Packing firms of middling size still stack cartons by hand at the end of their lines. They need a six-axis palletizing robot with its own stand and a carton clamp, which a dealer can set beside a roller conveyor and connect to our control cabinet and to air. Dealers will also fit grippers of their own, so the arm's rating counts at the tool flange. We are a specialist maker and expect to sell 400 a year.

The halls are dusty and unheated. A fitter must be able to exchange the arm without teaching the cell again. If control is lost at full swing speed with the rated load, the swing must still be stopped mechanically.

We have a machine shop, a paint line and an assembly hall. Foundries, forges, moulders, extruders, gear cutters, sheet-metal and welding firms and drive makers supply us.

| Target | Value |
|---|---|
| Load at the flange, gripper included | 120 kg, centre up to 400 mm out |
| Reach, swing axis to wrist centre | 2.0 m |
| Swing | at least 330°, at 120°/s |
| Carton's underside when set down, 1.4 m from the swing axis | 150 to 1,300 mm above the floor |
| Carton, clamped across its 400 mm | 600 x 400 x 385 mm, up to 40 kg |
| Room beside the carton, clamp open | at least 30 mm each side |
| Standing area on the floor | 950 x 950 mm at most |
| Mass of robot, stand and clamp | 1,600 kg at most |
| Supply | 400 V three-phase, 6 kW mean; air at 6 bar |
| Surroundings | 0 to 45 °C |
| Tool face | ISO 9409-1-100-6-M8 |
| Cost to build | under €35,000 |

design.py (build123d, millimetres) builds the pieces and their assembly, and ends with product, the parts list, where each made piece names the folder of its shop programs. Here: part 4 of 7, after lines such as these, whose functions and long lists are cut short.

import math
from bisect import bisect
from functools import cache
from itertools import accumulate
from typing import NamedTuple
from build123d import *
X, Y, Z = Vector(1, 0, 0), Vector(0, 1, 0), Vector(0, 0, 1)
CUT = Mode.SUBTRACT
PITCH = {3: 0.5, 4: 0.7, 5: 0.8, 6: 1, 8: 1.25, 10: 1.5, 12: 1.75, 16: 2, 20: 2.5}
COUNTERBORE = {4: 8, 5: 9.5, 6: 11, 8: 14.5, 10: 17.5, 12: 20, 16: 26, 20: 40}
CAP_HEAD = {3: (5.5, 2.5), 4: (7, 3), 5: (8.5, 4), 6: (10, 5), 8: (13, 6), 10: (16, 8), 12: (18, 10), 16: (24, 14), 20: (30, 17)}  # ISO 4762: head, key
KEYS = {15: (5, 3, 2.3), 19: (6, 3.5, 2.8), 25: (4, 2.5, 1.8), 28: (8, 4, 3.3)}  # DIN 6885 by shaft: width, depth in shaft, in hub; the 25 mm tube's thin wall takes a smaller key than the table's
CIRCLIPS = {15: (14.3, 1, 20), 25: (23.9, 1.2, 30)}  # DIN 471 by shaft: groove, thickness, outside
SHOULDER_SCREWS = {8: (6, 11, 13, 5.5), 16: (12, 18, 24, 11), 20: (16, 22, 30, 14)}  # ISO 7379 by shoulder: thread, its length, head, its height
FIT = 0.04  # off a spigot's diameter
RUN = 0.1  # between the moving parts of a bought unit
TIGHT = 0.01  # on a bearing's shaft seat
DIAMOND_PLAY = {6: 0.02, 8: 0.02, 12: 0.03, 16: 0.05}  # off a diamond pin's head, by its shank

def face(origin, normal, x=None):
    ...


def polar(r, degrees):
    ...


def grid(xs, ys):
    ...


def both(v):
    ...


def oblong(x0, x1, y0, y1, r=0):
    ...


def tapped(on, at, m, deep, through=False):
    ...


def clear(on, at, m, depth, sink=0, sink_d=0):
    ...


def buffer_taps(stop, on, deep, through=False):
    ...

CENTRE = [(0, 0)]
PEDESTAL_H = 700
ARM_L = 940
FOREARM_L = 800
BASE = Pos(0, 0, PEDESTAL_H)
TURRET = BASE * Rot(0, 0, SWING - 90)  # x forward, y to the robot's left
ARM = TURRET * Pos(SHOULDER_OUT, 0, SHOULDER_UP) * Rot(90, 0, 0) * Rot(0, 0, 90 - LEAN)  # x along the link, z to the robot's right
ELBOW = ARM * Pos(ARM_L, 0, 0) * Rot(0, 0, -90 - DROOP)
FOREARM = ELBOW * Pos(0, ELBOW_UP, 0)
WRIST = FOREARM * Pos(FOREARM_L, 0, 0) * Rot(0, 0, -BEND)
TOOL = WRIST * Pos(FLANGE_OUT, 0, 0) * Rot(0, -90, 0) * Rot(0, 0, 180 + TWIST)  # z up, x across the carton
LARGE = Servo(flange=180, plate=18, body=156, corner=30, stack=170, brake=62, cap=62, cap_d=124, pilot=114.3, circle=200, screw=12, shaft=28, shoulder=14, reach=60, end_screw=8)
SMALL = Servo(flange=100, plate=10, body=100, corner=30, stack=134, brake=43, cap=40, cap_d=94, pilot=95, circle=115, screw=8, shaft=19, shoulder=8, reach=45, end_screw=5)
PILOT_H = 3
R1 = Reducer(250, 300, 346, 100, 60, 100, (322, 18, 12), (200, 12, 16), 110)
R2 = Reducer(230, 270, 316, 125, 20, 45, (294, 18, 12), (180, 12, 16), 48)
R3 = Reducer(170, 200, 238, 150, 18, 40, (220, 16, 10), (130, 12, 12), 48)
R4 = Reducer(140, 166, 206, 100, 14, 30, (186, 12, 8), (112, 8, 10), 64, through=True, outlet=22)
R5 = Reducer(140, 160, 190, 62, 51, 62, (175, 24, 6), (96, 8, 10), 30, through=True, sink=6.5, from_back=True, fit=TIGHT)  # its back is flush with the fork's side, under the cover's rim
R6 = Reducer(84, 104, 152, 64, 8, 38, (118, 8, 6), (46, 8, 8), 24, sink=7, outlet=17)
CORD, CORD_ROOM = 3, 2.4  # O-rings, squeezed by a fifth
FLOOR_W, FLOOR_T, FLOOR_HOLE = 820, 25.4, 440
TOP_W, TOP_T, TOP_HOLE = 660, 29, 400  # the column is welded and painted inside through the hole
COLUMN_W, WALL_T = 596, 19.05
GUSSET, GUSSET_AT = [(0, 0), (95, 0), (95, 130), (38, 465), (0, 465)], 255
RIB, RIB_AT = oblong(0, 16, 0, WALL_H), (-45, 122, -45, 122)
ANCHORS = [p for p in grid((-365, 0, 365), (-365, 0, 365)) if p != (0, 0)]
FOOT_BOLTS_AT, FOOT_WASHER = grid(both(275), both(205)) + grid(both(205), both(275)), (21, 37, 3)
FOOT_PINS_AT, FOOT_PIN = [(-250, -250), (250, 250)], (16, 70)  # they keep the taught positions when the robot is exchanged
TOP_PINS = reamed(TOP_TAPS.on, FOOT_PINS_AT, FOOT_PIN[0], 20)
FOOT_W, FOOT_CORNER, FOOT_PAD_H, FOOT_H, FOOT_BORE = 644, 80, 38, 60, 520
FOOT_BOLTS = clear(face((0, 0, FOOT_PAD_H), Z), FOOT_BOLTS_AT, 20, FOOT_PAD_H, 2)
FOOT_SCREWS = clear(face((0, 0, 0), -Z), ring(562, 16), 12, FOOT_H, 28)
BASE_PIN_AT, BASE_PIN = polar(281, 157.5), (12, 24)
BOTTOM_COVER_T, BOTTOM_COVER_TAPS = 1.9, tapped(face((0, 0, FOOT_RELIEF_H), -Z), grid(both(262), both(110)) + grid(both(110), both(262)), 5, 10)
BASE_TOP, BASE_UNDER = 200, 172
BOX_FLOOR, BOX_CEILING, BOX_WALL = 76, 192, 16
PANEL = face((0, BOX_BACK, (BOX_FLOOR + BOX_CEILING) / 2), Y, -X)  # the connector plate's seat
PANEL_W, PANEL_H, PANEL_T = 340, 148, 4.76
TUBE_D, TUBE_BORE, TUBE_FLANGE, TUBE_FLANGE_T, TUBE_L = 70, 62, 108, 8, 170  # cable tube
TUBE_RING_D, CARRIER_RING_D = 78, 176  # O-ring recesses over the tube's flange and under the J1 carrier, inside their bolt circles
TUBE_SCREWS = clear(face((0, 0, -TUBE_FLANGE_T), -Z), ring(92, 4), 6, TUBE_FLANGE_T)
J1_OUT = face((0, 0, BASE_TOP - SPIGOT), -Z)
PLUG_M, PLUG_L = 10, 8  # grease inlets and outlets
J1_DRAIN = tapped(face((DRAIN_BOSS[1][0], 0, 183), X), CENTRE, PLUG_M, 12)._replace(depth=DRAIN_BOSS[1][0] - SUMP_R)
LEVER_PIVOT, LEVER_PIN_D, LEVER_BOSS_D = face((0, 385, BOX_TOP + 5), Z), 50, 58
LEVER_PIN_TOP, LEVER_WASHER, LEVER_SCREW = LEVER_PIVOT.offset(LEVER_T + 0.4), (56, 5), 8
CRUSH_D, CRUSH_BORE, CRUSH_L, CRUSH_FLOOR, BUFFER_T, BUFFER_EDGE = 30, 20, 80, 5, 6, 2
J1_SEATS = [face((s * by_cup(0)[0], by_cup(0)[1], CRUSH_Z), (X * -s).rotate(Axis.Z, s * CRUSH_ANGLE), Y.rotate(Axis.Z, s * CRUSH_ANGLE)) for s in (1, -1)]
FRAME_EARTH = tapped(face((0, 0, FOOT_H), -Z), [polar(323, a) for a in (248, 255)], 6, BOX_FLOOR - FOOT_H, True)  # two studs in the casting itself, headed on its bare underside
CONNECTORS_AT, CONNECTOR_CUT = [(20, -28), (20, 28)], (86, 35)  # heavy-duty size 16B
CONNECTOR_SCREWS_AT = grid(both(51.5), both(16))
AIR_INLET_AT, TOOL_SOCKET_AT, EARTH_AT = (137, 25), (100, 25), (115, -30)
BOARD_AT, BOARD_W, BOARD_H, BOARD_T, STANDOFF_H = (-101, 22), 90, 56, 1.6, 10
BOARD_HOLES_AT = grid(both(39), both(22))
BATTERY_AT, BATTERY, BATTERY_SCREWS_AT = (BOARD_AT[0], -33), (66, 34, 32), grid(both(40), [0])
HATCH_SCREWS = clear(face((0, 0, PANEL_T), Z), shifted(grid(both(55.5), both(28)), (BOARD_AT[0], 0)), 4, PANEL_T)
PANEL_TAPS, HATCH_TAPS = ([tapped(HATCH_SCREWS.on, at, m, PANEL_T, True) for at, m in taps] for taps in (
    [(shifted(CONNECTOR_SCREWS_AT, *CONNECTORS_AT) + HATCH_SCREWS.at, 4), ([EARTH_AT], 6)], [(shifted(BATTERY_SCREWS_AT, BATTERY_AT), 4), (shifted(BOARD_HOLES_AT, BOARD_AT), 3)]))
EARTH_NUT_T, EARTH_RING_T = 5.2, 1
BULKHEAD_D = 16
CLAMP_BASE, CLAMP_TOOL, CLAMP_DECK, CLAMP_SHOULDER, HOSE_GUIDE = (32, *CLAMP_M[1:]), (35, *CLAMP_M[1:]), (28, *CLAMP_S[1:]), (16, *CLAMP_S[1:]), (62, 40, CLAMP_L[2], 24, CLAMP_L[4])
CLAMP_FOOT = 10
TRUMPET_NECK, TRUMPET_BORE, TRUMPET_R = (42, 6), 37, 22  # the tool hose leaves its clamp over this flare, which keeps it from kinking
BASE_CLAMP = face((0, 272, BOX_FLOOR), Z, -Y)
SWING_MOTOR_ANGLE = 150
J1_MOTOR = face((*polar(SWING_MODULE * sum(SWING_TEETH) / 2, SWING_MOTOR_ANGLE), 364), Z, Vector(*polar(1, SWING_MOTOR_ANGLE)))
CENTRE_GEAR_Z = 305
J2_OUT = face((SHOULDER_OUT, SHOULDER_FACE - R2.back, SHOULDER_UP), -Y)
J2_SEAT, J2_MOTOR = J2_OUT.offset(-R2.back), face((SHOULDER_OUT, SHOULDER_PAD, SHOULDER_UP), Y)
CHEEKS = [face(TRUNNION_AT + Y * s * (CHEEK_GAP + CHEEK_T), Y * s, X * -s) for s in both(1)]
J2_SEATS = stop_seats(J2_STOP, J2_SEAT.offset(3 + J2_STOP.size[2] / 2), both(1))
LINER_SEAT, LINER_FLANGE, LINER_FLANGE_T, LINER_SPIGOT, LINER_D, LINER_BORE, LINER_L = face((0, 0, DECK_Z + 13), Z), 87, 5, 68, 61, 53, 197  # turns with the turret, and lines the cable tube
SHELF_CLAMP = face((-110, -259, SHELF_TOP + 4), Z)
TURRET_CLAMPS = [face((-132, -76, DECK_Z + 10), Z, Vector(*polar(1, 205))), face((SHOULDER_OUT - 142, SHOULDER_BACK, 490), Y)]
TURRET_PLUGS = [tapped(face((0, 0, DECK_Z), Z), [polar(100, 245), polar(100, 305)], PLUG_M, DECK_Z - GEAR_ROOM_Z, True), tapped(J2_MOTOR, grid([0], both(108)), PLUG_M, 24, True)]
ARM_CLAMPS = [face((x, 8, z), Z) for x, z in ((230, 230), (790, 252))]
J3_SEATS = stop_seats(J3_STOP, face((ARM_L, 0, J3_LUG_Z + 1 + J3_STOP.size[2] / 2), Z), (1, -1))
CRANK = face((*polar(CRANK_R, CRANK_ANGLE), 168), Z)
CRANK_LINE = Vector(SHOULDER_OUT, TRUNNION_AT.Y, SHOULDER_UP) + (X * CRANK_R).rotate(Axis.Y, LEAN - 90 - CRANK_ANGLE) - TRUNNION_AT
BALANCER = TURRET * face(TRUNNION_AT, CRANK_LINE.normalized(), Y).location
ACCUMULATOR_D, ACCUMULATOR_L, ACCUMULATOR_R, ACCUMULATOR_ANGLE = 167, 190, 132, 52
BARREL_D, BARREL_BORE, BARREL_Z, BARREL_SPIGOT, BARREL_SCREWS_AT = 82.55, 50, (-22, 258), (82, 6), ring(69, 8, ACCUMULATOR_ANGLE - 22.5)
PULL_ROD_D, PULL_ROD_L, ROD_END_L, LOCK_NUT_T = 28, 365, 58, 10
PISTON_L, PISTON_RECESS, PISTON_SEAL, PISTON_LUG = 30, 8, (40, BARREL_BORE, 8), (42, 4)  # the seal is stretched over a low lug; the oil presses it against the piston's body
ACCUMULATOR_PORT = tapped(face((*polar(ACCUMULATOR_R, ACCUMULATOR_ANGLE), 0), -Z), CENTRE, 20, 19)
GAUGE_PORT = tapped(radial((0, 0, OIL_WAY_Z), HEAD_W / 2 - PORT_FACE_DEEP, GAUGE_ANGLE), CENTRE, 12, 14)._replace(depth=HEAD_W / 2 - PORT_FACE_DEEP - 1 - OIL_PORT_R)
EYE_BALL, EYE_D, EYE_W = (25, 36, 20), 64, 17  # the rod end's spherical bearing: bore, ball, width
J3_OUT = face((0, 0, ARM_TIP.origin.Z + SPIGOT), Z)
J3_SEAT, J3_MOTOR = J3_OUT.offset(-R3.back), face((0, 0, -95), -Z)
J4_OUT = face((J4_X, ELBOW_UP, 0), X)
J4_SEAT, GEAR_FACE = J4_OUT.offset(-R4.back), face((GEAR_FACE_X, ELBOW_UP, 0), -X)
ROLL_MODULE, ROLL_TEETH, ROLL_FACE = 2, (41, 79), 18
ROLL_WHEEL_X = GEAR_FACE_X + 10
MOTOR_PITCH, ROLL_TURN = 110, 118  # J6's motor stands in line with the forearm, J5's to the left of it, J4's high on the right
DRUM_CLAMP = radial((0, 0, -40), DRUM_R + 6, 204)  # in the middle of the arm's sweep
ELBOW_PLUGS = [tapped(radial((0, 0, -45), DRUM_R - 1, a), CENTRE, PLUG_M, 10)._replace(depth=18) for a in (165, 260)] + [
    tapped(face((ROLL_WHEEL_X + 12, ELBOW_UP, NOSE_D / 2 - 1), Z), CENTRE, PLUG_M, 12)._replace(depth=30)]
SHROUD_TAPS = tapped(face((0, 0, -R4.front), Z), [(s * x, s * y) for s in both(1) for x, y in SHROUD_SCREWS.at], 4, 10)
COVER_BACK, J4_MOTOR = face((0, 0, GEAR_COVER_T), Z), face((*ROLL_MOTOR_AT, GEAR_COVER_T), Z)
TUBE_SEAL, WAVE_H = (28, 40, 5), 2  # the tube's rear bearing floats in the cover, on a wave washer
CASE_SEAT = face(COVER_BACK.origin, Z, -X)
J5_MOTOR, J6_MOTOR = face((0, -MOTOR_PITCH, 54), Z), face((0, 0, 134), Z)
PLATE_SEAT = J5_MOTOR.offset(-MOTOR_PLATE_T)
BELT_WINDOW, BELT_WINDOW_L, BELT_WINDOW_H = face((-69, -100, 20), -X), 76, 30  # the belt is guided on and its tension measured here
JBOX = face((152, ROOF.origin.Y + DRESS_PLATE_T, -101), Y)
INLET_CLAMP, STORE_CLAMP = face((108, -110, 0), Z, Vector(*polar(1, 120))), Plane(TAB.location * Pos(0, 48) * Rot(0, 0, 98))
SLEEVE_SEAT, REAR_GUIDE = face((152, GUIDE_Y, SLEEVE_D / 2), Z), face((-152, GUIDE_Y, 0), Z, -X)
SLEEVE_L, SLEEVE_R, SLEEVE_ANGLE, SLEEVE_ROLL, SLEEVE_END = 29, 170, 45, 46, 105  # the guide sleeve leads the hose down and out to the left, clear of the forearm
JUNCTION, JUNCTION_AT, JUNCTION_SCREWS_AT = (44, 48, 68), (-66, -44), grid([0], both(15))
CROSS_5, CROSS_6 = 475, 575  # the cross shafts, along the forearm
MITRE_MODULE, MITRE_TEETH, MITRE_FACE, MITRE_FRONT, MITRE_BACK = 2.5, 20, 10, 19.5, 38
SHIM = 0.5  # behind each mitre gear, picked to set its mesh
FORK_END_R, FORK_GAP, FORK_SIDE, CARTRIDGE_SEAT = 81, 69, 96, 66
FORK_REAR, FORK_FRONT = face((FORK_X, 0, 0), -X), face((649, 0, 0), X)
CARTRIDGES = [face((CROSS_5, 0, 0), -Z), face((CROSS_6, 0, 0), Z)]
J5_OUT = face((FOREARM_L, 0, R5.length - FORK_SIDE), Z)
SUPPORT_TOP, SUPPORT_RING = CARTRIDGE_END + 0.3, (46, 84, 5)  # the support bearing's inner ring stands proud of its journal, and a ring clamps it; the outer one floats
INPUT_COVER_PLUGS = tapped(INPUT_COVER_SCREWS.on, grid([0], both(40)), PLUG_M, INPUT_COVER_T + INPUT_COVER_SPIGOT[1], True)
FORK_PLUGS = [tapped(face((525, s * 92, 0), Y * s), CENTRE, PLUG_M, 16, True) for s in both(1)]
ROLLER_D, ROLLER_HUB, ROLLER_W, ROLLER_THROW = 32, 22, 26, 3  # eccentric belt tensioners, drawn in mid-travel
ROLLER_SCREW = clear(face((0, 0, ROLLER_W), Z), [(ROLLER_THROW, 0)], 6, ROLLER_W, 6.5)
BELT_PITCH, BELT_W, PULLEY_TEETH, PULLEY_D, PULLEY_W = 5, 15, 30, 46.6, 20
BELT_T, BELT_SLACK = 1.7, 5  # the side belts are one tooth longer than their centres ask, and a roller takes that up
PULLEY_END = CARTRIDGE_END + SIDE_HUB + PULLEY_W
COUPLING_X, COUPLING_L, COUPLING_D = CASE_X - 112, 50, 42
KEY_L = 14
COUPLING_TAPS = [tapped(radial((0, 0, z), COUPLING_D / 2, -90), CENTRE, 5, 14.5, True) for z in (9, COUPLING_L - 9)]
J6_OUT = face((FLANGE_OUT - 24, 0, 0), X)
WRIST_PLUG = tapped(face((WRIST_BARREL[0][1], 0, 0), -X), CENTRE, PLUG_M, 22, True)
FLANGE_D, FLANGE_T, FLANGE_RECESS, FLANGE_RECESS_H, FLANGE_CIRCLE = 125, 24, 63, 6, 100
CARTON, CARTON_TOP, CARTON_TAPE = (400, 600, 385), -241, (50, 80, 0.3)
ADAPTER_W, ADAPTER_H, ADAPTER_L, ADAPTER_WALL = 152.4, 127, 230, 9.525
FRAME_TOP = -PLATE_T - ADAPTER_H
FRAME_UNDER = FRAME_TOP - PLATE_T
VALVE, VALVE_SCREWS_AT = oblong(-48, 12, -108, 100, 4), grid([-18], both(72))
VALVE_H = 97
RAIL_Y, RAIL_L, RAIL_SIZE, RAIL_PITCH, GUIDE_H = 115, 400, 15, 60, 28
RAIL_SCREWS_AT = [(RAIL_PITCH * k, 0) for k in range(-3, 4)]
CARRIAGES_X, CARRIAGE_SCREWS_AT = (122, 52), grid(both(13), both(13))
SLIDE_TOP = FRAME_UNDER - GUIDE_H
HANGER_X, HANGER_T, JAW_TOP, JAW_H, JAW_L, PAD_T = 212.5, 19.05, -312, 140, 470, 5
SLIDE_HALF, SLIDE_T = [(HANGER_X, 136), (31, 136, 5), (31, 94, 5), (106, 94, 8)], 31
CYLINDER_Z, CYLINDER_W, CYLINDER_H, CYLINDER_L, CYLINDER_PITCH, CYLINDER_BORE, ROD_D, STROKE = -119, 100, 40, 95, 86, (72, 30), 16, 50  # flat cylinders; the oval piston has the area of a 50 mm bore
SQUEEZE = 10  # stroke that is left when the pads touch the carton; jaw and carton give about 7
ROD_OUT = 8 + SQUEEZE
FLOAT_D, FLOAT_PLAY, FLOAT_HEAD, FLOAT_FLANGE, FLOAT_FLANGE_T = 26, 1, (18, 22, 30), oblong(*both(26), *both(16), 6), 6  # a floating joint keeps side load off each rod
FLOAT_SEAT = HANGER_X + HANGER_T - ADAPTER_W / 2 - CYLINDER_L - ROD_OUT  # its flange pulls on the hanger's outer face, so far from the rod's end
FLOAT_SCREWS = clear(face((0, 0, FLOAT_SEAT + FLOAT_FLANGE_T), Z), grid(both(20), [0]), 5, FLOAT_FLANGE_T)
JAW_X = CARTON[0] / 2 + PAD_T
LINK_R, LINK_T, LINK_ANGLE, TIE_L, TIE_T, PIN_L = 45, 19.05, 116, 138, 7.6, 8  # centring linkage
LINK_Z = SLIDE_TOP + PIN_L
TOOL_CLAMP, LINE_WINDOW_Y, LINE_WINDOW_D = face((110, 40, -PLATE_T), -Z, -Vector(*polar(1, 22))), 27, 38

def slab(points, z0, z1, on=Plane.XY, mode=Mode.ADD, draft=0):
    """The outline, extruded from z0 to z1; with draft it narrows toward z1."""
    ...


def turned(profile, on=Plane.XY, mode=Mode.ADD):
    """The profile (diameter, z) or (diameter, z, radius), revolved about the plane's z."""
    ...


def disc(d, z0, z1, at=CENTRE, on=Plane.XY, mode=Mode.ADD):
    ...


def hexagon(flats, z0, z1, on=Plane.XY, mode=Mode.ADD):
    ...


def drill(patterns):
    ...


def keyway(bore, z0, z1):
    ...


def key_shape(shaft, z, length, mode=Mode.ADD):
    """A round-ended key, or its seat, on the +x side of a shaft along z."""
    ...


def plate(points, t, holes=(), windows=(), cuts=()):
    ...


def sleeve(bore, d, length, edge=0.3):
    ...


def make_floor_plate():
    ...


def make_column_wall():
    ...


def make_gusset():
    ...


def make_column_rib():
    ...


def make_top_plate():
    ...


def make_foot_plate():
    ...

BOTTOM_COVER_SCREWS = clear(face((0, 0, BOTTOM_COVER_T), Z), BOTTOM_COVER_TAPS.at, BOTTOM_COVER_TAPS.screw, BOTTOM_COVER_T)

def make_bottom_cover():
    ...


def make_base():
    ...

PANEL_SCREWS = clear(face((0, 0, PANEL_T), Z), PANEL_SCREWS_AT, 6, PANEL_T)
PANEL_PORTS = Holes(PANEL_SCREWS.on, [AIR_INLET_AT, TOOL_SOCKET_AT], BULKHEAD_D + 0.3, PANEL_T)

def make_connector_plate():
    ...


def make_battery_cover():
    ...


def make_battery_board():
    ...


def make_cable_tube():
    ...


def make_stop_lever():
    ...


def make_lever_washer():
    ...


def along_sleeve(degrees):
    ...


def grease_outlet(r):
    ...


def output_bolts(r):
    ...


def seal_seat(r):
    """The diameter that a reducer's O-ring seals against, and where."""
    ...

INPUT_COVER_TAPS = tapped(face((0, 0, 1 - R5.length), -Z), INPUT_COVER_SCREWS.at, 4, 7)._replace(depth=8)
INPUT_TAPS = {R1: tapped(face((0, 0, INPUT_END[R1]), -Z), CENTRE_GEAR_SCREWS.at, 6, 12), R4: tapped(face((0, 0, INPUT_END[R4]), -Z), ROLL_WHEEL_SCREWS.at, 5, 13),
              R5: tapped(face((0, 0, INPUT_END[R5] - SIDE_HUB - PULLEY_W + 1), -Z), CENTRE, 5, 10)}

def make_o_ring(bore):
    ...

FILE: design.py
@cache
def make_pulley(bore, hub, flanged=True):
    with BuildPart() as part:
        with BuildSketch(Plane.XY.offset(hub)):
            Circle(PULLEY_D / 2)
            with PolarLocations(PULLEY_D / 2 - 0.55, PULLEY_TEETH):
                Circle(1.65, mode=CUT)
        extrude(amount=PULLEY_W)
        disc(bore + 6, 0, hub)
        for z in (hub, hub + PULLEY_W - 1.5) * flanged:
            disc(PULLEY_D + 5, z, z + 1.5)
        disc(bore + 2 * TIGHT, 0, hub + PULLEY_W, mode=CUT)
        keyway(bore, 0, hub + PULLEY_W)
    return part.part


def make_belt(centres):
    with BuildPart() as part:
        with BuildSketch():
            with Locations((centres / 2, 0)):
                SlotCenterToCenter(centres, PULLEY_D + 3.4)
                SlotCenterToCenter(centres, PULLEY_D, mode=CUT)
                with GridLocations(BELT_PITCH, PULLEY_D - 1, int(centres / BELT_PITCH) - 5, 2):
                    Rectangle(2.6, 3)
        extrude(amount=BELT_W / 2, both=True)
    return part.part


def make_side_belt(start, roller):
    """From the pulley at start to the one on the wrist's axis, with the roller pressed into the back of the upper strand."""
    middle, ends, reach = Vector(roller.X, roller.Y), [Vector(start, 0), Vector(FOREARM_L, 0)], (PULLEY_D + ROLLER_D) / 2 + BELT_T
    slopes = [math.degrees(math.asin(reach / (middle - e).length) - math.atan2(middle.Y, abs(middle.X - e.X))) for e in ends]
    outs = [Vector(*polar(1, 90 + s * a)) for s, a in zip(both(1), slopes)]
    with BuildPart() as part:
        with BuildSketch():
            for r, mode in ((PULLEY_D / 2 + BELT_T, Mode.ADD), (PULLEY_D / 2, CUT)):
                with BuildLine():
                    strands = [Line(e + n * r, middle - n * (reach - r)) for e, n in zip(ends, outs)] + [Line(*[e - Y * r for e in ends])]
                    ThreePointArc(strands[0] @ 1, middle - Y * (reach - r), strands[1] @ 1)
                    for e, n, s in zip(ends, outs, both(1)):
                        ThreePointArc(e + n * r, e + X * (s * r), e - Y * r)
                make_face(mode=mode)
            for strand, n, angle in zip(strands, outs + [-Y], (-slopes[0], slopes[1], 0)):
                with Locations(Pos(strand @ 0.5 - n * 0.5) * Rot(0, 0, angle)), GridLocations(BELT_PITCH, 0, int(strand.length / BELT_PITCH) - 5, 1):
                    Rectangle(2.6, 3)
        extrude(amount=BELT_W / 2, both=True)
    return part.part


def tensioner_core(gap=0):
    d = ROLLER_HUB + gap
    return [(0, 0), (d, 0), (d, 12 - gap), (d + 4, 12 - gap), (d + 4, 19 + gap), (d, 19 + gap), (d, ROLLER_W), (0, ROLLER_W)]


def make_tensioner_hub():
    with BuildPart() as part:
        turned(tensioner_core())
        drill([ROLLER_SCREW])
        hexagon(4, ROLLER_W - 5, ROLLER_W, Plane((-6.5, 0, 0)), CUT)
    return part.part


def make_tensioner_roller():
    with BuildPart() as part:
        disc(ROLLER_D, 6.5, ROLLER_W - 0.5)
        turned(tensioner_core(RUN), mode=CUT)
    return part.part


def make_coupling():
    with BuildPart() as part:
        turned([(SMALL.shaft, 0), (COUPLING_D, 0), (COUPLING_D, 18), (34, 18), (34, 32), (COUPLING_D, 32), (COUPLING_D, COUPLING_L), (15, COUPLING_L), (15, 25), (SMALL.shaft, 25)])
        keyway(SMALL.shaft, 0, 24)
        keyway(15, 26, COUPLING_L)
        drill(COUPLING_TAPS)
    return part.part


@cache
def make_key(shaft):
    with BuildPart() as part:
        key_shape(shaft, 0, KEY_L)
    return part.part


@cache
def make_circlip(shaft):
    groove, t, outside = CIRCLIPS[shaft]
    with BuildPart() as part:
        with BuildSketch():
            Circle(outside / 2)
            Circle(groove / 2, mode=CUT)
            Rectangle(outside, 3, align=(Align.MAX, Align.CENTER), mode=CUT)
        extrude(amount=t)
    return part.part


@cache
def make_cap_screw(m, length):
    head, key = CAP_HEAD[m]
    with BuildPart() as part:
        turned([(0, -length), (0.9 * m, -length), (m, 0.05 * m - length), (m, 0), (head, 0), (head, 0.9 * m), (0.88 * head, m), (0, m)])
        hexagon(key, 0.45 * m, m, mode=CUT)
    return part.part


def make_hex_screw(m, length, flats, high):
    with BuildPart() as part:
        turned([(0, -length), (m - 1.2, -length), (m, 0.6 - length), (m, 0), (flats - 0.2, 0), (1.2 * flats, 0.08 * flats), (1.2 * flats, high - 0.08 * flats), (flats - 0.2, high), (0, high)])
        hexagon(flats, -length, high, Plane.XY.rotated((0, 0, 30)), Mode.INTERSECT)
    return part.part


@cache
def make_sunk_screw(m, length):
    with BuildPart() as part:
        turned([(0, -length), (m, -length), (m, -0.62 * m), (2.24 * m, 0), (0, 0)])
        hexagon(round(0.6 * m), -0.4 * m, 0, mode=CUT)
    return part.part


@cache
def make_shoulder_screw(d, length):
    """The shoulder stands on z = 0."""
    m, thread, head, high = SHOULDER_SCREWS[d]
    with BuildPart() as part:
        disc(m, -thread, 0)
        disc(d - FIT, 0, length)
        disc(head, length, length + high)
        hexagon(d / 2, length + 0.25 * d, length + d, mode=CUT)
    return part.part


def make_set_screw():
    with BuildPart() as part:
        turned([(0, 0), (2.5, 0), (5, 1.25), (5, 12), (0, 12)])
        hexagon(2.5, 9, 12, mode=CUT)
    return part.part


def make_grease_plug():
    with BuildPart() as part:
        disc(PLUG_M, -PLUG_L, 0)
        hexagon(5, -4, 0, mode=CUT)
    return part.part


def make_anchor():
    with BuildPart() as part:
        disc(20, -FLOOR_T, 42)
        disc(44, 0, 4)
        hexagon(30, 4, 22)
    return part.part


def make_nut(m, flats, t):
    with BuildPart() as part:
        hexagon(flats, 0, t)
        disc(m, 0, t, mode=CUT)
    return part.part


def buffer_screws(stop):
    length = stop.size[0]
    return clear(face((0, 0, length), Z), buffer_taps(stop, Plane.XY, 0).at, stop.screw, length, length - 6)


def make_buffer(stop):
    length, width, high = stop.size
    return plate(oblong(*both(width / 2), *both(high / 2), 3), length, [buffer_screws(stop)])


def make_plug_buffer():
    with BuildPart() as part:
        turned([(0, -8), (CRUSH_BORE - 1, -8), (CRUSH_BORE + 0.4, -6), (CRUSH_BORE + 0.4, 0), (CRUSH_D, 0), (CRUSH_D, BUFFER_T, BUFFER_EDGE), (0, BUFFER_T)])
    return part.part


def make_wave_washer(bearing):
    t, high, step = 0.4, WAVE_H + 0.2, bearing[1] // 4
    under = [(step * k, (high - t) * (k % 2)) for k in range(-3, 4)]
    with BuildPart() as part:
        slab(under + [(x, z + t) for x, z in under[::-1]], *both(bearing[1]), Plane.XZ)
        add(sleeve(bearing[1] - 5.2, bearing[1] - 0.5, high, 0), mode=Mode.INTERSECT)
    return part.part


def clamp_screws(clamp):
    return clear(face((0, 0, CLAMP_FOOT), Z), grid([0], both(clamp[2] / 2)), clamp[4], CLAMP_FOOT)


def make_diamond_pin(d, length, shank):
    """Its head is relieved along x, which points at the round fit that it works with."""
    with BuildPart() as part:
        press, head, lead = d + 2 * TIGHT, d - DIAMOND_PLAY[d], d / 12
        turned([(0, 0), (d - 2 * lead, 0), (press, lead), (press, shank), (head, shank), (head, length - lead), (head - 2 * lead, length), (0, length)])
        for s in both(1):
            slab([(s * x * d, y * d) for x, y in ((0.09, -0.5), (0.36, 0), (0.09, 0.5), (1, 0.5), (1, -0.5))], shank, length, mode=CUT)
    return part.part


def make_hose_clamp(clamp):
    bore, up, pitch, width, m = clamp
    with BuildPart() as part:
        turned(oblong(bore, 2 * up - 1, *both(width / 2), 2), face((0, 0, up), X))
        slab(oblong(*both(width / 2 - 1), *both(pitch / 2 + 7), 5), 0, CLAMP_FOOT)
        disc(bore, *both(width), on=face((0, 0, up), X), mode=CUT)
        disc(COUNTERBORE[m], CLAMP_FOOT, 2 * up, clamp_screws(clamp).at, mode=CUT)
        drill([clamp_screws(clamp)])
        if clamp is CLAMP_TOOL:
            disc(TRUMPET_NECK[0], -width, TRUMPET_NECK[1] - width / 2, on=face((0, 0, up), X), mode=CUT)
    return part.part


def make_hose_trumpet():
    neck, mouth, wall = TRUMPET_NECK[0] + FIT, TRUMPET_BORE + 2 * TRUMPET_R + 1, (TRUMPET_NECK[0] - TRUMPET_BORE) / 2
    with BuildPart() as part:
        turned([(TRUMPET_BORE, -TRUMPET_NECK[1]), (neck, -TRUMPET_NECK[1]), (neck, TRUMPET_R + 1 - wall, TRUMPET_R - wall), (mouth, TRUMPET_R + 1 - wall), (mouth, TRUMPET_R + 1), (TRUMPET_BORE, TRUMPET_R + 1, TRUMPET_R)])
    return part.part


def make_rod_end():
    """Its shank points along -x."""
    with BuildPart() as part:
        add(Pos(0, 0, -EYE_W / 2) * sleeve(0, EYE_D, EYE_W, 1.5))
        turned([(0, 24), (16, 24), (16, 33), (20, 38), (20, ROD_END_L + 30), (0, ROD_END_L + 30)], face((0, 0, 0), -X))
        Sphere((EYE_BALL[1] + RUN) / 2, mode=CUT)
    return part.part


def make_rod_end_ball():
    bore, d, width = EYE_BALL
    with BuildPart() as part:
        Sphere(d / 2)
        disc(2 * d, *both(width / 2), mode=Mode.INTERSECT)
        disc(bore, *both(width), mode=CUT)
    return part.part


def make_accumulator():
    d, z0, z1 = ACCUMULATOR_D, 16, 16 + ACCUMULATOR_L
    with BuildPart() as part:
        turned([(0, z0), (d, z0, 66), (d, z1, 70), (0, z1)])
        turned(oblong(d - 6, d + 2, (z0 + z1) / 2 - 3, (z0 + z1) / 2 + 3, 1.5))
        hexagon(41, 0, z0 + 2)
        disc(ACCUMULATOR_PORT.screw, -15, 0)
        disc(28, z1 - 2, z1 + 14)
        turned([(0, -15), (10, -15), (10, z0 + 7), (d - 14, z0 + 7, 59), (d - 14, z1 - 7, 63), (0, z1 - 7)], mode=CUT)
    return part.part


FILLING_BLOCK_L = 62
FILLING_PORTS = [face((17, 8, 40), X), face((0, 17, 30), Y)]
GAUGE_TAP = tapped(face((0, 0, FILLING_BLOCK_L), Z), CENTRE, 12, 12)


def make_filling_block():
    with BuildPart() as part:
        disc(GAUGE_PORT.screw, -12, 0)
        hexagon(19, 0, 18)
        slab(oblong(-17, 17, -17, 17, 3), 18, FILLING_BLOCK_L)
        for on in FILLING_PORTS:
            disc(16, 0, 20, on=on)
        disc(5, -12, FILLING_BLOCK_L, mode=CUT)
        drill([GAUGE_TAP])
    return part.part


def make_valve_cap():
    with BuildPart() as part:
        turned([(15.8, 0), (32, 0), (30, 30, 5), (0, 30), (0, 20), (15.8, 20)])
    return part.part


def make_pressure_gauge():
    with BuildPart() as part:
        disc(GAUGE_TAP.screw, -9, 0)
        hexagon(17, 0, 12)
        turned([(0, 12), (70, 12, 8), (70, 42, 3), (60, 42), (60, 39), (0, 39)])
    return part.part


def make_port_plug(m):
    with BuildPart() as part:
        disc(m, -PLUG_L, 0)
        hexagon(m + 5, 0, 7)
    return part.part


def make_bulkhead_connector():
    with BuildPart() as part:
        slab(oblong(-56.5, 56.5, -21.5, 21.5, 4), 0, 5)
        slab(oblong(-46.5, 46.5, -21.5, 21.5, 4), 5, 29)
        slab(oblong(-42, 42, -17, 17, 2), -16, 0)
        slab(oblong(-43, 43, -18, 18, 2), 16, 29, mode=CUT)
        drill([clear(face((0, 0, 5), Z), CONNECTOR_SCREWS_AT, 4, 5)])
    return part.part


def make_bulkhead(bore):
    with BuildPart() as part:
        hexagon(20, 0, 6)
        disc(BULKHEAD_D, -14, 0)
        disc(15, 6, 18)
        disc(bore, 8, 18, mode=CUT)
    return part.part


def make_standoff():
    with BuildPart() as part:
        hexagon(5.5, 0, STANDOFF_H)
        disc(3, -5, 0)
        disc(3, STANDOFF_H - 6, STANDOFF_H, mode=CUT)
    return part.part


def make_battery():
    with BuildPart() as part:
        slab(oblong(*both(BATTERY[0] / 2), *both(BATTERY[1] / 2), 5), 0, BATTERY[2])
        slab(oblong(-46, 46, -8, 8, 3), 0, 5)
        drill([clear(face((0, 0, 5), Z), BATTERY_SCREWS_AT, 4, 5)])
    return part.part


JUNCTION_SCREWS = clear(face((0, 0, JUNCTION[2]), Z), JUNCTION_SCREWS_AT, 4, JUNCTION[2], JUNCTION[2] - 5.5)


def make_junction_block():
    return plate(oblong(*both(JUNCTION[0] / 2), *both(JUNCTION[1] / 2), 4), JUNCTION[2], [JUNCTION_SCREWS])


VALVE_TAPS = tapped(face((0, 0, 0), -Z), VALVE_SCREWS_AT, 5, 10)


def make_valve_terminal():
    with BuildPart() as part:
        slab(VALVE, 0, VALVE_H)
        for z in (24, 48, 72):
            slab(oblong(-44, 8, z - 9, z + 9, 2), 108, 116, Plane.XZ)
        drill([VALVE_TAPS])
    return part.part


def rail_section(gap=0):
    half, waist = RAIL_SIZE / 2 + gap, 5.5 + gap
    right = [(half, 0), (half, 6 + gap), (waist, 8), (waist, 10), (half, 12 - gap), (half, RAIL_SIZE + gap)]
    return right + [(-y, z) for y, z in right[::-1]]


RAIL_SCREWS = clear(face((0, 0, RAIL_SIZE), Z), RAIL_SCREWS_AT, 4, RAIL_SIZE, 5.3)
CARRIAGE_TAPS = tapped(face((0, 0, GUIDE_H), Z), CARRIAGE_SCREWS_AT, 4, 5)


def make_rail():
    with BuildPart() as part:
        slab(rail_section(), *both(RAIL_L / 2), Plane.YZ)
        drill([RAIL_SCREWS])
    return part.part


def make_carriage():
    with BuildPart() as part:
        slab(oblong(-17, 17, 4.3, GUIDE_H), *both(19.7), Plane.YZ)
        slab(oblong(-16.5, 16.5, 4.3, GUIDE_H - 1, 2), *both(30.7), Plane.YZ)
        slab(rail_section(0.03), *both(31), Plane.YZ, CUT)
        drill([CARRIAGE_TAPS])
    return part.part


CYLINDER_SCREWS = clear(face((0, 0, CYLINDER_L), Z), grid(both(CYLINDER_PITCH / 2), [0]), 6, CYLINDER_L, 4)
CYLINDER_CAP, PISTON_T = 15, 15
ROD_TAP = tapped(face((0, 0, CYLINDER_L + ROD_OUT), Z), CENTRE, 10, 16)
SWITCH, SWITCH_X = oblong(-2.5, 2.5, CYLINDER_H / 2 - 5, CYLINDER_H / 2), 36
SWITCHES_AT = [CYLINDER_CAP + PISTON_T / 2 + out for out in (SQUEEZE - 3, STROKE)]  # one reports clamped, the other open


def make_cylinder_body():
    with BuildPart() as part:
        slab(oblong(*both(CYLINDER_W / 2), *both(CYLINDER_H / 2), 7), 0, CYLINDER_L)
        with BuildSketch(Plane.XY.offset(CYLINDER_CAP)):
            SlotOverall(*CYLINDER_BORE)
        extrude(amount=PISTON_T + STROKE, mode=CUT)
        disc(ROD_D + RUN, CYLINDER_CAP, CYLINDER_L, mode=CUT)
        slab(SWITCH, 0, CYLINDER_L, Plane((SWITCH_X, 0, 0)), CUT)
        drill([CYLINDER_SCREWS])
    return part.part


def make_cylinder_rod():
    z = CYLINDER_CAP + SQUEEZE
    with BuildPart() as part:
        with BuildSketch(Plane.XY.offset(z)):
            SlotOverall(*(size - RUN for size in CYLINDER_BORE))
        extrude(amount=PISTON_T)
        disc(ROD_D, z, CYLINDER_L + ROD_OUT)
        drill([ROD_TAP])
    return part.part


def make_floating_stud():
    d, z0, z1 = FLOAT_HEAD
    with BuildPart() as part:
        disc(ROD_TAP.screw, -12, z0)
        hexagon(14, 0, 7)
        turned([(0, z0), (d, z0, 2), (d, z1, 2), (0, z1)])
    return part.part


def make_floating_socket():
    d, z0, z1 = FLOAT_HEAD
    with BuildPart() as part:
        disc(FLOAT_D, z0 - 6, FLOAT_SEAT)
        slab(FLOAT_FLANGE, FLOAT_SEAT, FLOAT_SEAT + FLOAT_FLANGE_T)
        disc(ROD_TAP.screw + 2 * FLOAT_PLAY, 0, z0, mode=CUT)
        disc(d + 2 * FLOAT_PLAY, z0, z1 + RUN, mode=CUT)
        drill([FLOAT_SCREWS])
    return part.part


def make_cylinder_switch():
    with BuildPart() as part:
        slab([(x + math.copysign(0.05, x), *rest) for x, *rest in SWITCH], -13, 13)
    return part.part


def make_carton_sensor():
    with BuildPart() as part:
        disc(12, -38, 14)
        hexagon(17, 0, 4)
    return part.part


def make_carton():
    with BuildPart() as part:
        Box(*CARTON)
        fillet(part.edges(), 4)
        width, down, t = CARTON_TAPE
        for s in both(1):
            slab(oblong(*both(CARTON[1] / 2 + t), s * (CARTON[2] / 2 - down), s * (CARTON[2] / 2 + t)), *both(width / 2), Plane.YZ)
    return part.part


# ================================================================ placing and naming the copies
COPIES, BODIES, PIECES = {}, {"frame": []}, {}

GREY, BLACK, BLUE = "#b9c3cb paint", "#23272c paint", "#0b52a8 paint"
STEEL, IRON, CAST_ALLOY, ALLOY, GEAR_STEEL = "mild steel S235", "ductile iron", "aluminium A356", "aluminium 6061-T6", "alloy steel 42CrMo4"
SHAFT_STEEL, SHEET, EXTRUDED, BRONZE, RUBBER = "steel C45", "steel DC01", "aluminium 6063-T6", "phosphor bronze", "rubber NBR"
SHEET_ALLOY, HARD_SHAFT, ACETAL = "aluminium 5052-H32", "hardened shaft steel", "acetal (POM)"
NAVY = "#1f2f58 paint"
FLIP = Rot(180, 0, 0)


def made(material, finish):
    return {"material": material, "finish": finish}


def bought(name, material=None, finish=None, grams=None, taps=(), male=None, **more):
    threads = [{"male": False, "d": h.screw, "pitch": PITCH[h.screw], "from": h.on.from_local_coords((x, y, 0)), "to": h.on.from_local_coords((x, y, -h.thread))} for h in taps for x, y in h.at]
    if male:
        threads.append({"male": True, "d": male[0], "pitch": male[3] if len(male) > 3 else PITCH[male[0]], "from": [0, 0, male[1]], "to": [0, 0, male[2]]})
    return {k: v for k, v in {"bought": name, "material": material, "finish": finish, "grams": grams, "threads": threads, **more}.items() if v}


def put(name, bodies, shape, places, entry):
    """The copies of one piece, each entered under its body."""
    places = places if isinstance(places, list) else [places]
    PIECES[name] = entry if "bought" in entry else {"folder": name.lower().replace(" ", "_"), **entry}
    for k, place in enumerate(places):
        COPIES[f"{name}-{k + 1}"] = place
        BODIES.setdefault(bodies if isinstance(bodies, str) else bodies[k * len(bodies) // len(places)], []).append(f"{name}-{k + 1}")
    return [place * shape for place in places]


def heads(frames, *patterns):
    return [f * h.on.location * Pos(x, y, -h.sink) for f in (frames if isinstance(frames, list) else [frames]) for h in patterns for x, y in h.at]


def screws(name, bodies, length, frames, *patterns):
    """Grade 12.9. Full torque in iron and steel, 70% of it in two diameters of aluminium; in less, or with the head on aluminium, M4 2, M5 4, M6 7, M8 17 and M10 35 N m.
    Those that turn with a shaft or pass into a gear room, and every pivot, plug and nut, go in with thread lock, which is no piece"""
    m = patterns[0].screw
    return put(name, bodies, make_cap_screw(m, length), heads(frames, *patterns), bought(f"ISO4762 M{m}x{length}"))


def point(frame, x=0, y=0, z=0):
    return [round(v, 4) for v in (frame * Pos(x, y, z)).position]


def way(frame, v=Z):
    return [round(c, 7) for c in (frame * Pos(v)).position - frame.position]


def every(name):
    return [name] if name in COPIES else [c for c in COPIES if c.rpartition("-")[0] == name]


def fit(name, travel=130, toward=Z):
    """Steps that bring the copies in from that side of their own frame."""
    ways = {}
    for c in every(name):
        ways.setdefault(tuple(round(v, 3) + 0 for v in way(COPIES[c], toward)), []).append(c)
    return [{"put": names, "from": way(COPIES[names[0]], toward), "travel": travel} for names in ways.values()]


def first(*names):
    return [{"put": list(names)}]


def together(names, travel, toward=Z):
    return [{"put": names, "from": way(COPIES[names[0]], toward), "travel": travel}]


def moved(name, frame, *moves):
    """A step with several straight moves, from the copy's place outward."""
    return [{"put": [name], "path": [way(frame, v) for v in moves]}]


def opened(name, how="opened"):
    return [{"put": [name], "in_place": how}]


def group(name, steps, source, travel):
    return [{"group": name, "steps": steps}, {"put": ["@" + name], "from": source, "travel": travel}]


def hinge(name, on, moves, frame, axis=Z, span=None, **more):
    return {"name": name, "type": "hinge", "on": on, "moves": moves, "at": point(frame), "axis": way(frame, axis), **({"range": span} if span else {}), **more}


if __name__ == "__main__":
    sides = [Rot(0, 0, a) for a in range(0, 360, 90)]
    upright = lambda y: Pos(COLUMN_W / 2, y + WALL_T / 2, FLOOR_T) * Rot(90, 0, 0)
    panel = BASE * PANEL.location
    outside, inside = (lambda at: panel * Pos(*at, PANEL_T)), (lambda at: panel * Pos(*at) * FLIP)
    hatch, battery, board = outside((0, 0)), outside(BATTERY_AT) * FLIP, outside(BOARD_AT) * FLIP * Pos(0, 0, STANDOFF_H)
    lever = BASE * LEVER_PIVOT.location
    j1, j2, j3, j4, j5, j6 = TURRET * J1_OUT.location, TURRET * J2_OUT.location, ELBOW * J3_OUT.location, ELBOW * J4_OUT.location, FOREARM * J5_OUT.location, WRIST * J6_OUT.location
    j1_out, j2_out, j3_out, j5_out, j6_out = BASE * J1_OUT.location, ARM * Pos(0, 0, -J2_OUT.origin.Y), ARM * Pos(ARM_L, 0, J3_OUT.origin.Z), WRIST * Pos(0, 0, J5_OUT.origin.Z), TOOL * Pos(0, 0, FLANGE_T) * FLIP
    along = lambda x, side=Y, z=0: FOREARM * face((x, 0, z), X, side).location  # z along the forearm
    cover, case = ELBOW * GEAR_FACE.location, ELBOW * GEAR_FACE.location * CASE_SEAT.location
    main_motors = [TURRET * J1_MOTOR.location * FLIP, TURRET * face(J2_MOTOR.origin, -Y, -Z).location]
    elbow_motor = ELBOW * face(J3_MOTOR.origin, Z, -X).location
    wrist_motors = [cover * J4_MOTOR.location * FLIP * Rot(0, 0, -90), *[case * on.location * FLIP * Rot(0, 0, 90) for on in (J5_MOTOR, J6_MOTOR)]]
    wrist_rotors = [m * Rot(0, 0, a) for m, a in zip(wrist_motors, (ROLL_TURN, 0, 180))]
    centre_gear = TURRET * Pos(0, 0, CENTRE_GEAR_Z) * Rot(0, 0, SWING_MOTOR_ANGLE)
    roll_wheel = along(ROLL_WHEEL_X + ROLL_FACE, -Z) * Rot(0, 0, ROLL_TURN) * FLIP
    tube, shaft = along(0, -Z), along(0, Z)
    cartridges = [FOREARM * on.location for on in CARTRIDGES] + [WRIST]
    cross = [c * Rot(0, 0, 180 / MITRE_TEETH) for c in cartridges]
    cross_bodies, cross_parents = ["J5 cross shaft", "J6 cross shaft", "J6 idler"], ["forearm", "forearm", "wrist"]
    j6_input = WRIST * face(J6_OUT.origin, X, Z).location
    hub_ends = [r * Pos(0, 0, SMALL.reach + 1) for r in wrist_rotors[:2]] + [c * Pos(0, 0, PULLEY_END) for c in cross + [FOREARM * Pos(FOREARM_L, 0, 0) * FLIP]]
    hub_bodies = ["J4 rotor", "J5 rotor", *cross_bodies, "J5 input"]
    side_covers = [FOREARM * turn * Pos(0, 0, FORK_SIDE) for turn in (Rot(), FLIP)]
    belt_z = PULLEY_END - PULLEY_W / 2
    jbox = ELBOW * JBOX.location
    large_clamps, hose_guides, guide_sleeve = [ARM * ARM_CLAMPS[1].location, jbox * INLET_CLAMP.location], [ARM * ARM_CLAMPS[0].location, jbox * REAR_GUIDE.location], jbox * SLEEVE_SEAT.location * Rot(SLEEVE_ROLL, 0, 0)
    sleeve_tail, sleeve_end = guide_sleeve * along_sleeve(0).offset(-SLEEVE_L).location * FLIP, guide_sleeve * along_sleeve(SLEEVE_ANGLE).location
    medium_clamps = [jbox * STORE_CLAMP.location, TOOL * TOOL_CLAMP.location, TURRET * SHELF_CLAMP.location]
    base_clamp, drum_clamp, deck_clamp, shoulder_clamp = BASE * BASE_CLAMP.location, ELBOW * DRUM_CLAMP.location, *(TURRET * on.location for on in TURRET_CLAMPS)
    large_on, medium_on = ["lower arm", "elbow"], ["elbow", "tool", "turret"]
    cheeks, crank, eye = [TURRET * on.location for on in CHEEKS], ARM * CRANK.location, BALANCER * face((0, 0, CRANK_LINE.length), -X, Z).location
    balancer_head, pull_rod = BALANCER * Pos(0, 0, BARREL_Z[1] - BARREL_SPIGOT[1]), BALANCER * Pos(0, 0, CRANK_LINE.length - ROD_END_L - PULL_ROD_L)
    piston, filling_block = pull_rod * Pos(0, 0, PISTON_RECESS - PISTON_L), balancer_head * GAUGE_PORT.on.location
    crush_cups, j2_buffers, j3_buffers = ([link * on.location for on in seats] for link, seats in ((BASE, J1_SEATS), (TURRET, J2_SEATS), (ARM, J3_SEATS)))
    liner, frame_earths = TURRET * LINER_SEAT.location, [h * Pos(0, 0, FOOT_H - BOX_FLOOR) * FLIP for h in heads(BASE, FRAME_EARTH)]
    motor_plate, belt_cover, input_cover, bearing_cap = case * PLATE_SEAT.location, case * BELT_WINDOW.location, j5 * INPUT_COVER_TAPS.on.location, FOREARM * FORK_FRONT.location
    mitres, tube_mitre = cross + [shaft * Pos(0, 0, CROSS_6) * FLIP, WRIST * face((0, 0, 0), X, Z).location], tube * Pos(0, 0, CROSS_5) * FLIP
    halves, jaws = [TOOL, TOOL * Rot(0, 0, 180)], ["right jaw", "left jaw"]
    frame, adapter = TOOL * Pos(0, 0, FRAME_UNDER), TOOL * Pos(0, 0, FRAME_TOP)
    rails = [frame * Pos(0, y) * FLIP for y in both(RAIL_Y)]
    slides = [h * Pos(0, 0, SLIDE_TOP - SLIDE_T) for h in halves]
    hangers = [h * face((HANGER_X, 0, 0), X).location for h in halves]
    cylinders = [h * face((ADAPTER_W / 2, 0, CYLINDER_Z), X).location for h in halves]
    rod_ends = [c * ROD_TAP.on.location for c in cylinders]
    jaw_places = [h * Pos(JAW_X, 0, JAW_TOP) for h in halves]
    link = TOOL * Pos(0, 0, LINK_Z) * Rot(0, 0, LINK_ANGLE)
    valve = adapter * Pos(0, 0, ADAPTER_WALL)
    bottom_cover, support_ring = BASE * BOTTOM_COVER_TAPS.on.location, WRIST * Pos(0, 0, SUPPORT_TOP)
    ports = [("turret", heads(TURRET, *TURRET_PLUGS)), ("elbow", heads(ELBOW, *ELBOW_PLUGS) + heads(j4, grease_outlet(R4))), ("forearm", heads(FOREARM, *FORK_PLUGS)),
             ("wrist", heads(WRIST, WRIST_PLUG) + heads(j6, grease_outlet(R6))), ("forearm", heads(input_cover, INPUT_COVER_PLUGS)), ("frame", heads(BASE, J1_DRAIN))]

    servo = "AC servo motor {} kW 400 V, {} N m, up to {} rpm, with 24 V spring brake {} N m, multi-turn absolute encoder, thermistor and oil seal"
    short_shaft = f", shaft to order: {LARGE.shaft} x {LARGE.reach}, keyed and tapped"
    swing_servo, shoulder_servo, elbow_servo = servo.format(4.5, 28.6, 4000, 45) + short_shaft, servo.format(5.5, 35, 4000, 45) + short_shaft, servo.format(3.5, 16.7, 4000, 32) + short_shaft
    wrist_servo, twist_servo = servo.format(2.5, 8, 5000, 10), servo.format(1.5, 4.8, 4000, 8)
    unit = {r: f"{kind}cycloidal reducer {ratio} to 1, {torque} N m, with angular-contact main bearings and output seal" + ", and input gear for the motor's shaft" * (r in (R2, R3)) + ", grease port M10 in the case" * bool(r.outlet) for r, kind, ratio, torque in [
        (R1, "hollow ", 35, 2000), (R2, "", 171, 4400), (R3, "", 171, 2200), (R4, "hollow ", 67, 800), (R5, "", 129, 800), (R6, "", 61, 200)]}
    weight = {R1: 52000, R2: 48000, R3: 31000, R4: 14500, R5: 8500, R6: 5200}
    input_weight = {r: 0.03 * grams for r, grams in weight.items()} | {R2: 950, R3: 1550, R4: 1900}
    case_weight = {r: 0.4 * grams for r, grams in weight.items()} | {R3: 9300, R4: 4100, R5: 2600}
    case_of = lambda r, finish="grey steel": bought(unit[r], "alloy steel", finish, case_weight[r], [grease_outlet(r)] + [SHROUD_TAPS] * (r is R4) if r.outlet else [INPUT_COVER_TAPS] * (r is R5))
    output_of = lambda r: bought(unit[r], "bearing steel", "bright steel", weight[r] - case_weight[r] - input_weight[r], [] if r.through else [output_bolts(r)])
    input_of = lambda r: bought(unit[r], "alloy steel", "ground steel", input_weight[r], [INPUT_TAPS[r]] if r in INPUT_TAPS else [])
    o_ring = lambda bore: bought(f"O-ring {bore} x {CORD} NBR", "rubber NBR", "black rubber", round(bore / 35, 1))  # those of the reducers are stretched into their grooves
    under_pilot = Pos(0, 0, PILOT_H + CORD_ROOM / 2)
    sealed = lambda place, r: place * Pos(0, 0, seal_seat(r)[1])
    keyed = lambda bore: f"bore {bore} with keyway {KEYS[bore][0]} wide" + ", finished to order" * (bore == 25)
    pulley = lambda bore: bought(f"timing pulley HTD 5M, {PULLEY_TEETH} teeth, 15 mm belt, {keyed(bore)}", "aluminium", "aluminium", 95)
    tensioner = "eccentric belt tension roller 32 x 19 on sealed ball bearings"
    strong = ", high-power grade with carbon cords"
    belt = lambda centres, slack=0, grade="": bought(f"timing belt HTD 5M, 15 wide, endless, {2 * centres + BELT_PITCH * PULLEY_TEETH + slack} long{grade}", "rubber", "black rubber", round(centres / 8), flexible=True)
    mitre = lambda bore: bought(f"mitre gear module 2.5, 20 teeth, case-hardened, flanks ground, {keyed(bore)}", "alloy steel", "blackened steel", 150)
    shim = lambda bore: bought(f"shim ring {bore} x {bore + 6} x {SHIM}, from a set of 0.2 to 0.8", "spring steel", "bright steel")
    lip_seal = lambda size, grams: bought("rotary shaft seal {} x {} x {}, type A, nbr".format(*size), "rubber", "black rubber", grams)
    dowel = lambda size: bought("ISO2338 {}x{}".format(*size))
    diamond = lambda size: bought("diamond locating pin {} x {}, hardened, with press shank".format(*size), "alloy steel", "ground steel")
    pointing = lambda at, z: Pos(*at, z) * Rot(0, 0, math.degrees(math.atan2(*at[::-1])))
    washer = lambda size, grams: bought("plain washer {} x {} x {}".format(*size), "steel", "zinc steel", grams)
    buffer = lambda stop: bought("polyurethane stop block {} x {} x {}, 95 Shore A, on a steel back".format(*stop.size), "polyurethane", "#d3d8d6 plastic", round(math.prod(stop.size) / 600))
    clamp = lambda c: bought(f"split conduit clamp, bore {c[0]}", "PA6", "black plastic", c[0])
    clip = lambda d: bought(f"shaft circlip DIN 471 {d} x {CIRCLIPS[d][1]}", "spring steel", "blackened spring steel", 1, flexible=True)
    key = lambda d: bought(f"parallel key DIN6885 A {KEYS[d][0]} x {KEYS[d][0]} x {KEY_L}, steel C45", "steel", "bright steel", 2)
    shoulder = lambda d, length: bought(f"shoulder screw ISO 7379 {d} x {length}, 12.9", "alloy steel", "blackened steel", round(d * d * (length + 2.2 * d) / 160), male=(SHOULDER_SCREWS[d][0], 0, -SHOULDER_SCREWS[d][1]))
    thin_nut = lambda m, pitch: bought(f"panel nut M{m} x {pitch}", "brass", "nickel", 4, threads=[{"male": False, "d": m, "pitch": pitch, "from": [0, 0, 0], "to": [0, 0, 4]}])
    guide, ram = "profile rail 15, 400 long, with four standard carriages, 11.4 kN", "flat air cylinder 50 x 50, oval magnetic piston, inside thread M10"
    support, shaft_bearing = "thin-section ball bearing 6816-2RS C3, 80 x 100 x 10", "deep-groove ball bearing 6202-2RS C3, 15 x 35 x 11"
    floating = f"floating joint M10 with flange, for an air cylinder: {FLOAT_PLAY} mm and 5 degrees each way, 2.5 kN"
    wave = lambda bearing, newtons: bought(f"bearing preload wave washer for a {bearing[1]} mm bore, 3 free, {newtons} N at {WAVE_H}", "spring steel", "blackened spring steel", 1, flexible=True)
    rod_end, filler = "maintenance-free rod end with spherical plain bearing, bore 25, male M20, 48 kN", "hydraulic filling block M12 with sealing edge, 250 bar, with relief valve and two capped couplings"
    oil_seal = lambda kind, size: bought("hydraulic {} {} x {} x {}, fabric-reinforced nbr, 250 bar".format(kind, *size), "rubber NBR", "black rubber", 5)
    bush = lambda size, grams: bought("sintered bronze bush {} x {} x {}".format(*size), "sintered bronze", "bronze", grams)

    assembly = Compound(children=[
        *put("Floor plate", "frame", make_floor_plate(), Pos(), made(STEEL, BLUE)),  # Floor plate
        *put("Column wall", "frame", make_column_wall(), [s * Pos(0, WALL_T - COLUMN_W / 2, FLOOR_T) * Rot(90, 0, 0) for s in sides], made(STEEL, BLUE)),  # Column wall
        *put("Gusset", "frame", make_gusset(), [s * upright(y) for s in sides[::2] for y in both(GUSSET_AT)], made(STEEL, BLUE)),  # Gusset
        *put("Column rib", "frame", make_column_rib(), [s * upright(y) for s, y in zip(sides, RIB_AT)], made(STEEL, BLUE)),  # Column rib
        *put("Top plate", "frame", make_top_plate(), Pos(0, 0, PEDESTAL_H - TOP_T), made(STEEL, BLUE)),  # Top plate
        *put("Floor anchor", "frame", make_anchor(), [Pos(x, y, FLOOR_T) for x, y in ANCHORS], bought("bonded anchor M20 with washer and nut", "steel", "zinc steel", 260)),  # Floor anchor
        *put("Foot plate", "frame", make_foot_plate(), BASE, made(IRON, GREY)),  # Foot plate
        *put("Foot washer", "frame", sleeve(*FOOT_WASHER, 0), heads(BASE, FOOT_BOLTS), bought("ISO7089 M20", finish="zinc steel")),  # Foot washer
        *put("Foot bolt", "frame", make_hex_screw(20, 65, 30, 12.5), heads(BASE * Pos(0, 0, FOOT_WASHER[2]), FOOT_BOLTS), bought("ISO4017 M20x65", finish="zinc steel")),  # Foot bolt
        *put("Bottom cover", "frame", make_bottom_cover(), bottom_cover, made(SHEET, BLACK)),  # Bottom cover
        *screws("Bottom cover screw", "frame", 10, bottom_cover, BOTTOM_COVER_SCREWS),  # Bottom cover screw
        *put("Foot dowel", "frame", sleeve(0, *FOOT_PIN, 2), BASE * Pos(*FOOT_PINS_AT[0], -TOP_PINS.depth), dowel(FOOT_PIN)),  # Foot dowel
        *put("Foot diamond pin", "frame", make_diamond_pin(*FOOT_PIN, TOP_PINS.depth), BASE * pointing(FOOT_PINS_AT[1], -TOP_PINS.depth), diamond(FOOT_PIN)),  # Foot diamond pin
        *put("Base dowel", "frame", make_diamond_pin(*BASE_PIN, BASE_PIN[1] / 2), BASE * pointing(BASE_PIN_AT, FOOT_H - BASE_PIN[1] / 2), diamond(BASE_PIN)),  # Base dowel
        *put("Base", "frame", make_base(), BASE, made(IRON, BLACK)),  # Base
        *screws("Base screw", "frame", 50, BASE, FOOT_SCREWS),  # Base screw
        *put("Cable tube", "frame", make_cable_tube(), BASE * Pos(0, 0, BASE_UNDER), made(SHAFT_STEEL, "bright steel")),  # Cable tube
        *screws("Cable tube screw", "frame", 20, BASE * Pos(0, 0, BASE_UNDER), TUBE_SCREWS),  # Cable tube screw
        *put("Cable tube O-ring", "frame", make_o_ring(TUBE_D), BASE * Pos(0, 0, BASE_UNDER + CORD_ROOM / 2), o_ring(TUBE_D)),  # Cable tube O-ring
        *put("Carrier O-ring", "frame", make_o_ring(CARRIER_RING_D - 2 * CORD), j1_out * Pos(0, 0, CORD_ROOM / 2), o_ring(CARRIER_RING_D - 2 * CORD)),  # Carrier O-ring
        *put("Connector plate", "frame", make_connector_plate(), panel, made(STEEL, BLACK)),  # Connector plate
        *screws("Connector plate screw", "frame", 14, panel, PANEL_SCREWS),  # Connector plate screw
        *put("Main connector", "frame", make_bulkhead_connector(), outside(CONNECTORS_AT[0]), bought("heavy-duty EMC bulkhead connector size 16B with screen clamp frame, coded, modular inserts: 4 x 40 A and 20 x 16 A at 500 V, 12 x 10 A", "aluminium", "grey paint", 230)),  # Main connector
        *put("Signal connector", "frame", make_bulkhead_connector(), outside(CONNECTORS_AT[1]), bought("heavy-duty EMC bulkhead connector size 16B with screen clamp frame, coded, insert of 40 gold contacts for 0.14 to 0.37 mm2", "aluminium", "grey paint", 230)),  # Signal connector
        *screws("Connector screw", "frame", 10, [outside(at) for at in CONNECTORS_AT], clear(face((0, 0, 5), Z), CONNECTOR_SCREWS_AT, 4, 5)),  # Connector screw
        *put("Air inlet", "frame", make_bulkhead(8), outside(AIR_INLET_AT), bought("push-in bulkhead fitting 8 mm, M16 x 1.5", "brass", "nickel", 30, male=(16, 0, -14, 1.5))),  # Air inlet
        *put("Tool socket", "frame", make_bulkhead(10), outside(TOOL_SOCKET_AT), bought("M12 panel socket, 8 pins, M16 x 1.5", "brass", "nickel", 25, male=(16, 0, -14, 1.5))),  # Tool socket
        *put("Panel nut", "frame", make_nut(16, 20, 4), [inside(at) for at in PANEL_PORTS.at], thin_nut(16, 1.5)),  # Panel nut
        *screws("Earth stud", "frame", 20, panel, PANEL_TAPS[1]),  # Earth stud
        *screws("Frame earth stud", "frame", 30, BASE, FRAME_EARTH),  # Frame earth stud
        *put("Earth nut", "frame", make_nut(6, 10, EARTH_NUT_T), [seat * Pos(0, 0, z) for seat in [inside(EARTH_AT), *frame_earths] for z in (0, EARTH_NUT_T + EARTH_RING_T)], bought("ISO4032 M6")),  # Earth nut
        *put("Battery cover", "frame", make_battery_cover(), hatch, made(STEEL, BLACK)),  # Battery cover
        *screws("Battery cover screw", "frame", 10, hatch, HATCH_SCREWS),  # Battery cover screw
        *put("Standoff", "frame", make_standoff(), [board * Pos(x, y, -STANDOFF_H) for x, y in BOARD_HOLES_AT], bought("hexagon standoff M3 x 10, male and female", "brass", "nickel", 2, [tapped(face((0, 0, STANDOFF_H), Z), CENTRE, 3, 6)], (3, 0, -5))),  # Standoff
        *put("Battery board", "frame", make_battery_board(), board, made("FR4", "green plastic")),  # Battery board
        *screws("Board screw", "frame", 6, board, clear(face((0, 0, BOARD_T), Z), BOARD_HOLES_AT, 3, BOARD_T)),  # Board screw
        *put("Encoder battery", "frame", make_battery(), battery, bought("primary encoder backup battery 3.6 V 8.5 Ah in a flanged case, with lead", "ABS", "black plastic", 90)),  # Encoder battery
        *screws("Battery screw", "frame", 10, battery, clear(face((0, 0, 5), Z), BATTERY_SCREWS_AT, 4, 5)),  # Battery screw
        *put("Stop lever", "stop lever", make_stop_lever(), lever * Pos(0, 0, 0.1), made(SHAFT_STEEL, "blackened steel")),  # Stop lever
        *put("Lever washer", "frame", make_lever_washer(), BASE * LEVER_PIN_TOP.location, bought("countersunk end washer {} x {} for M8".format(*LEVER_WASHER), "steel", "blackened steel", 90)),  # Lever washer
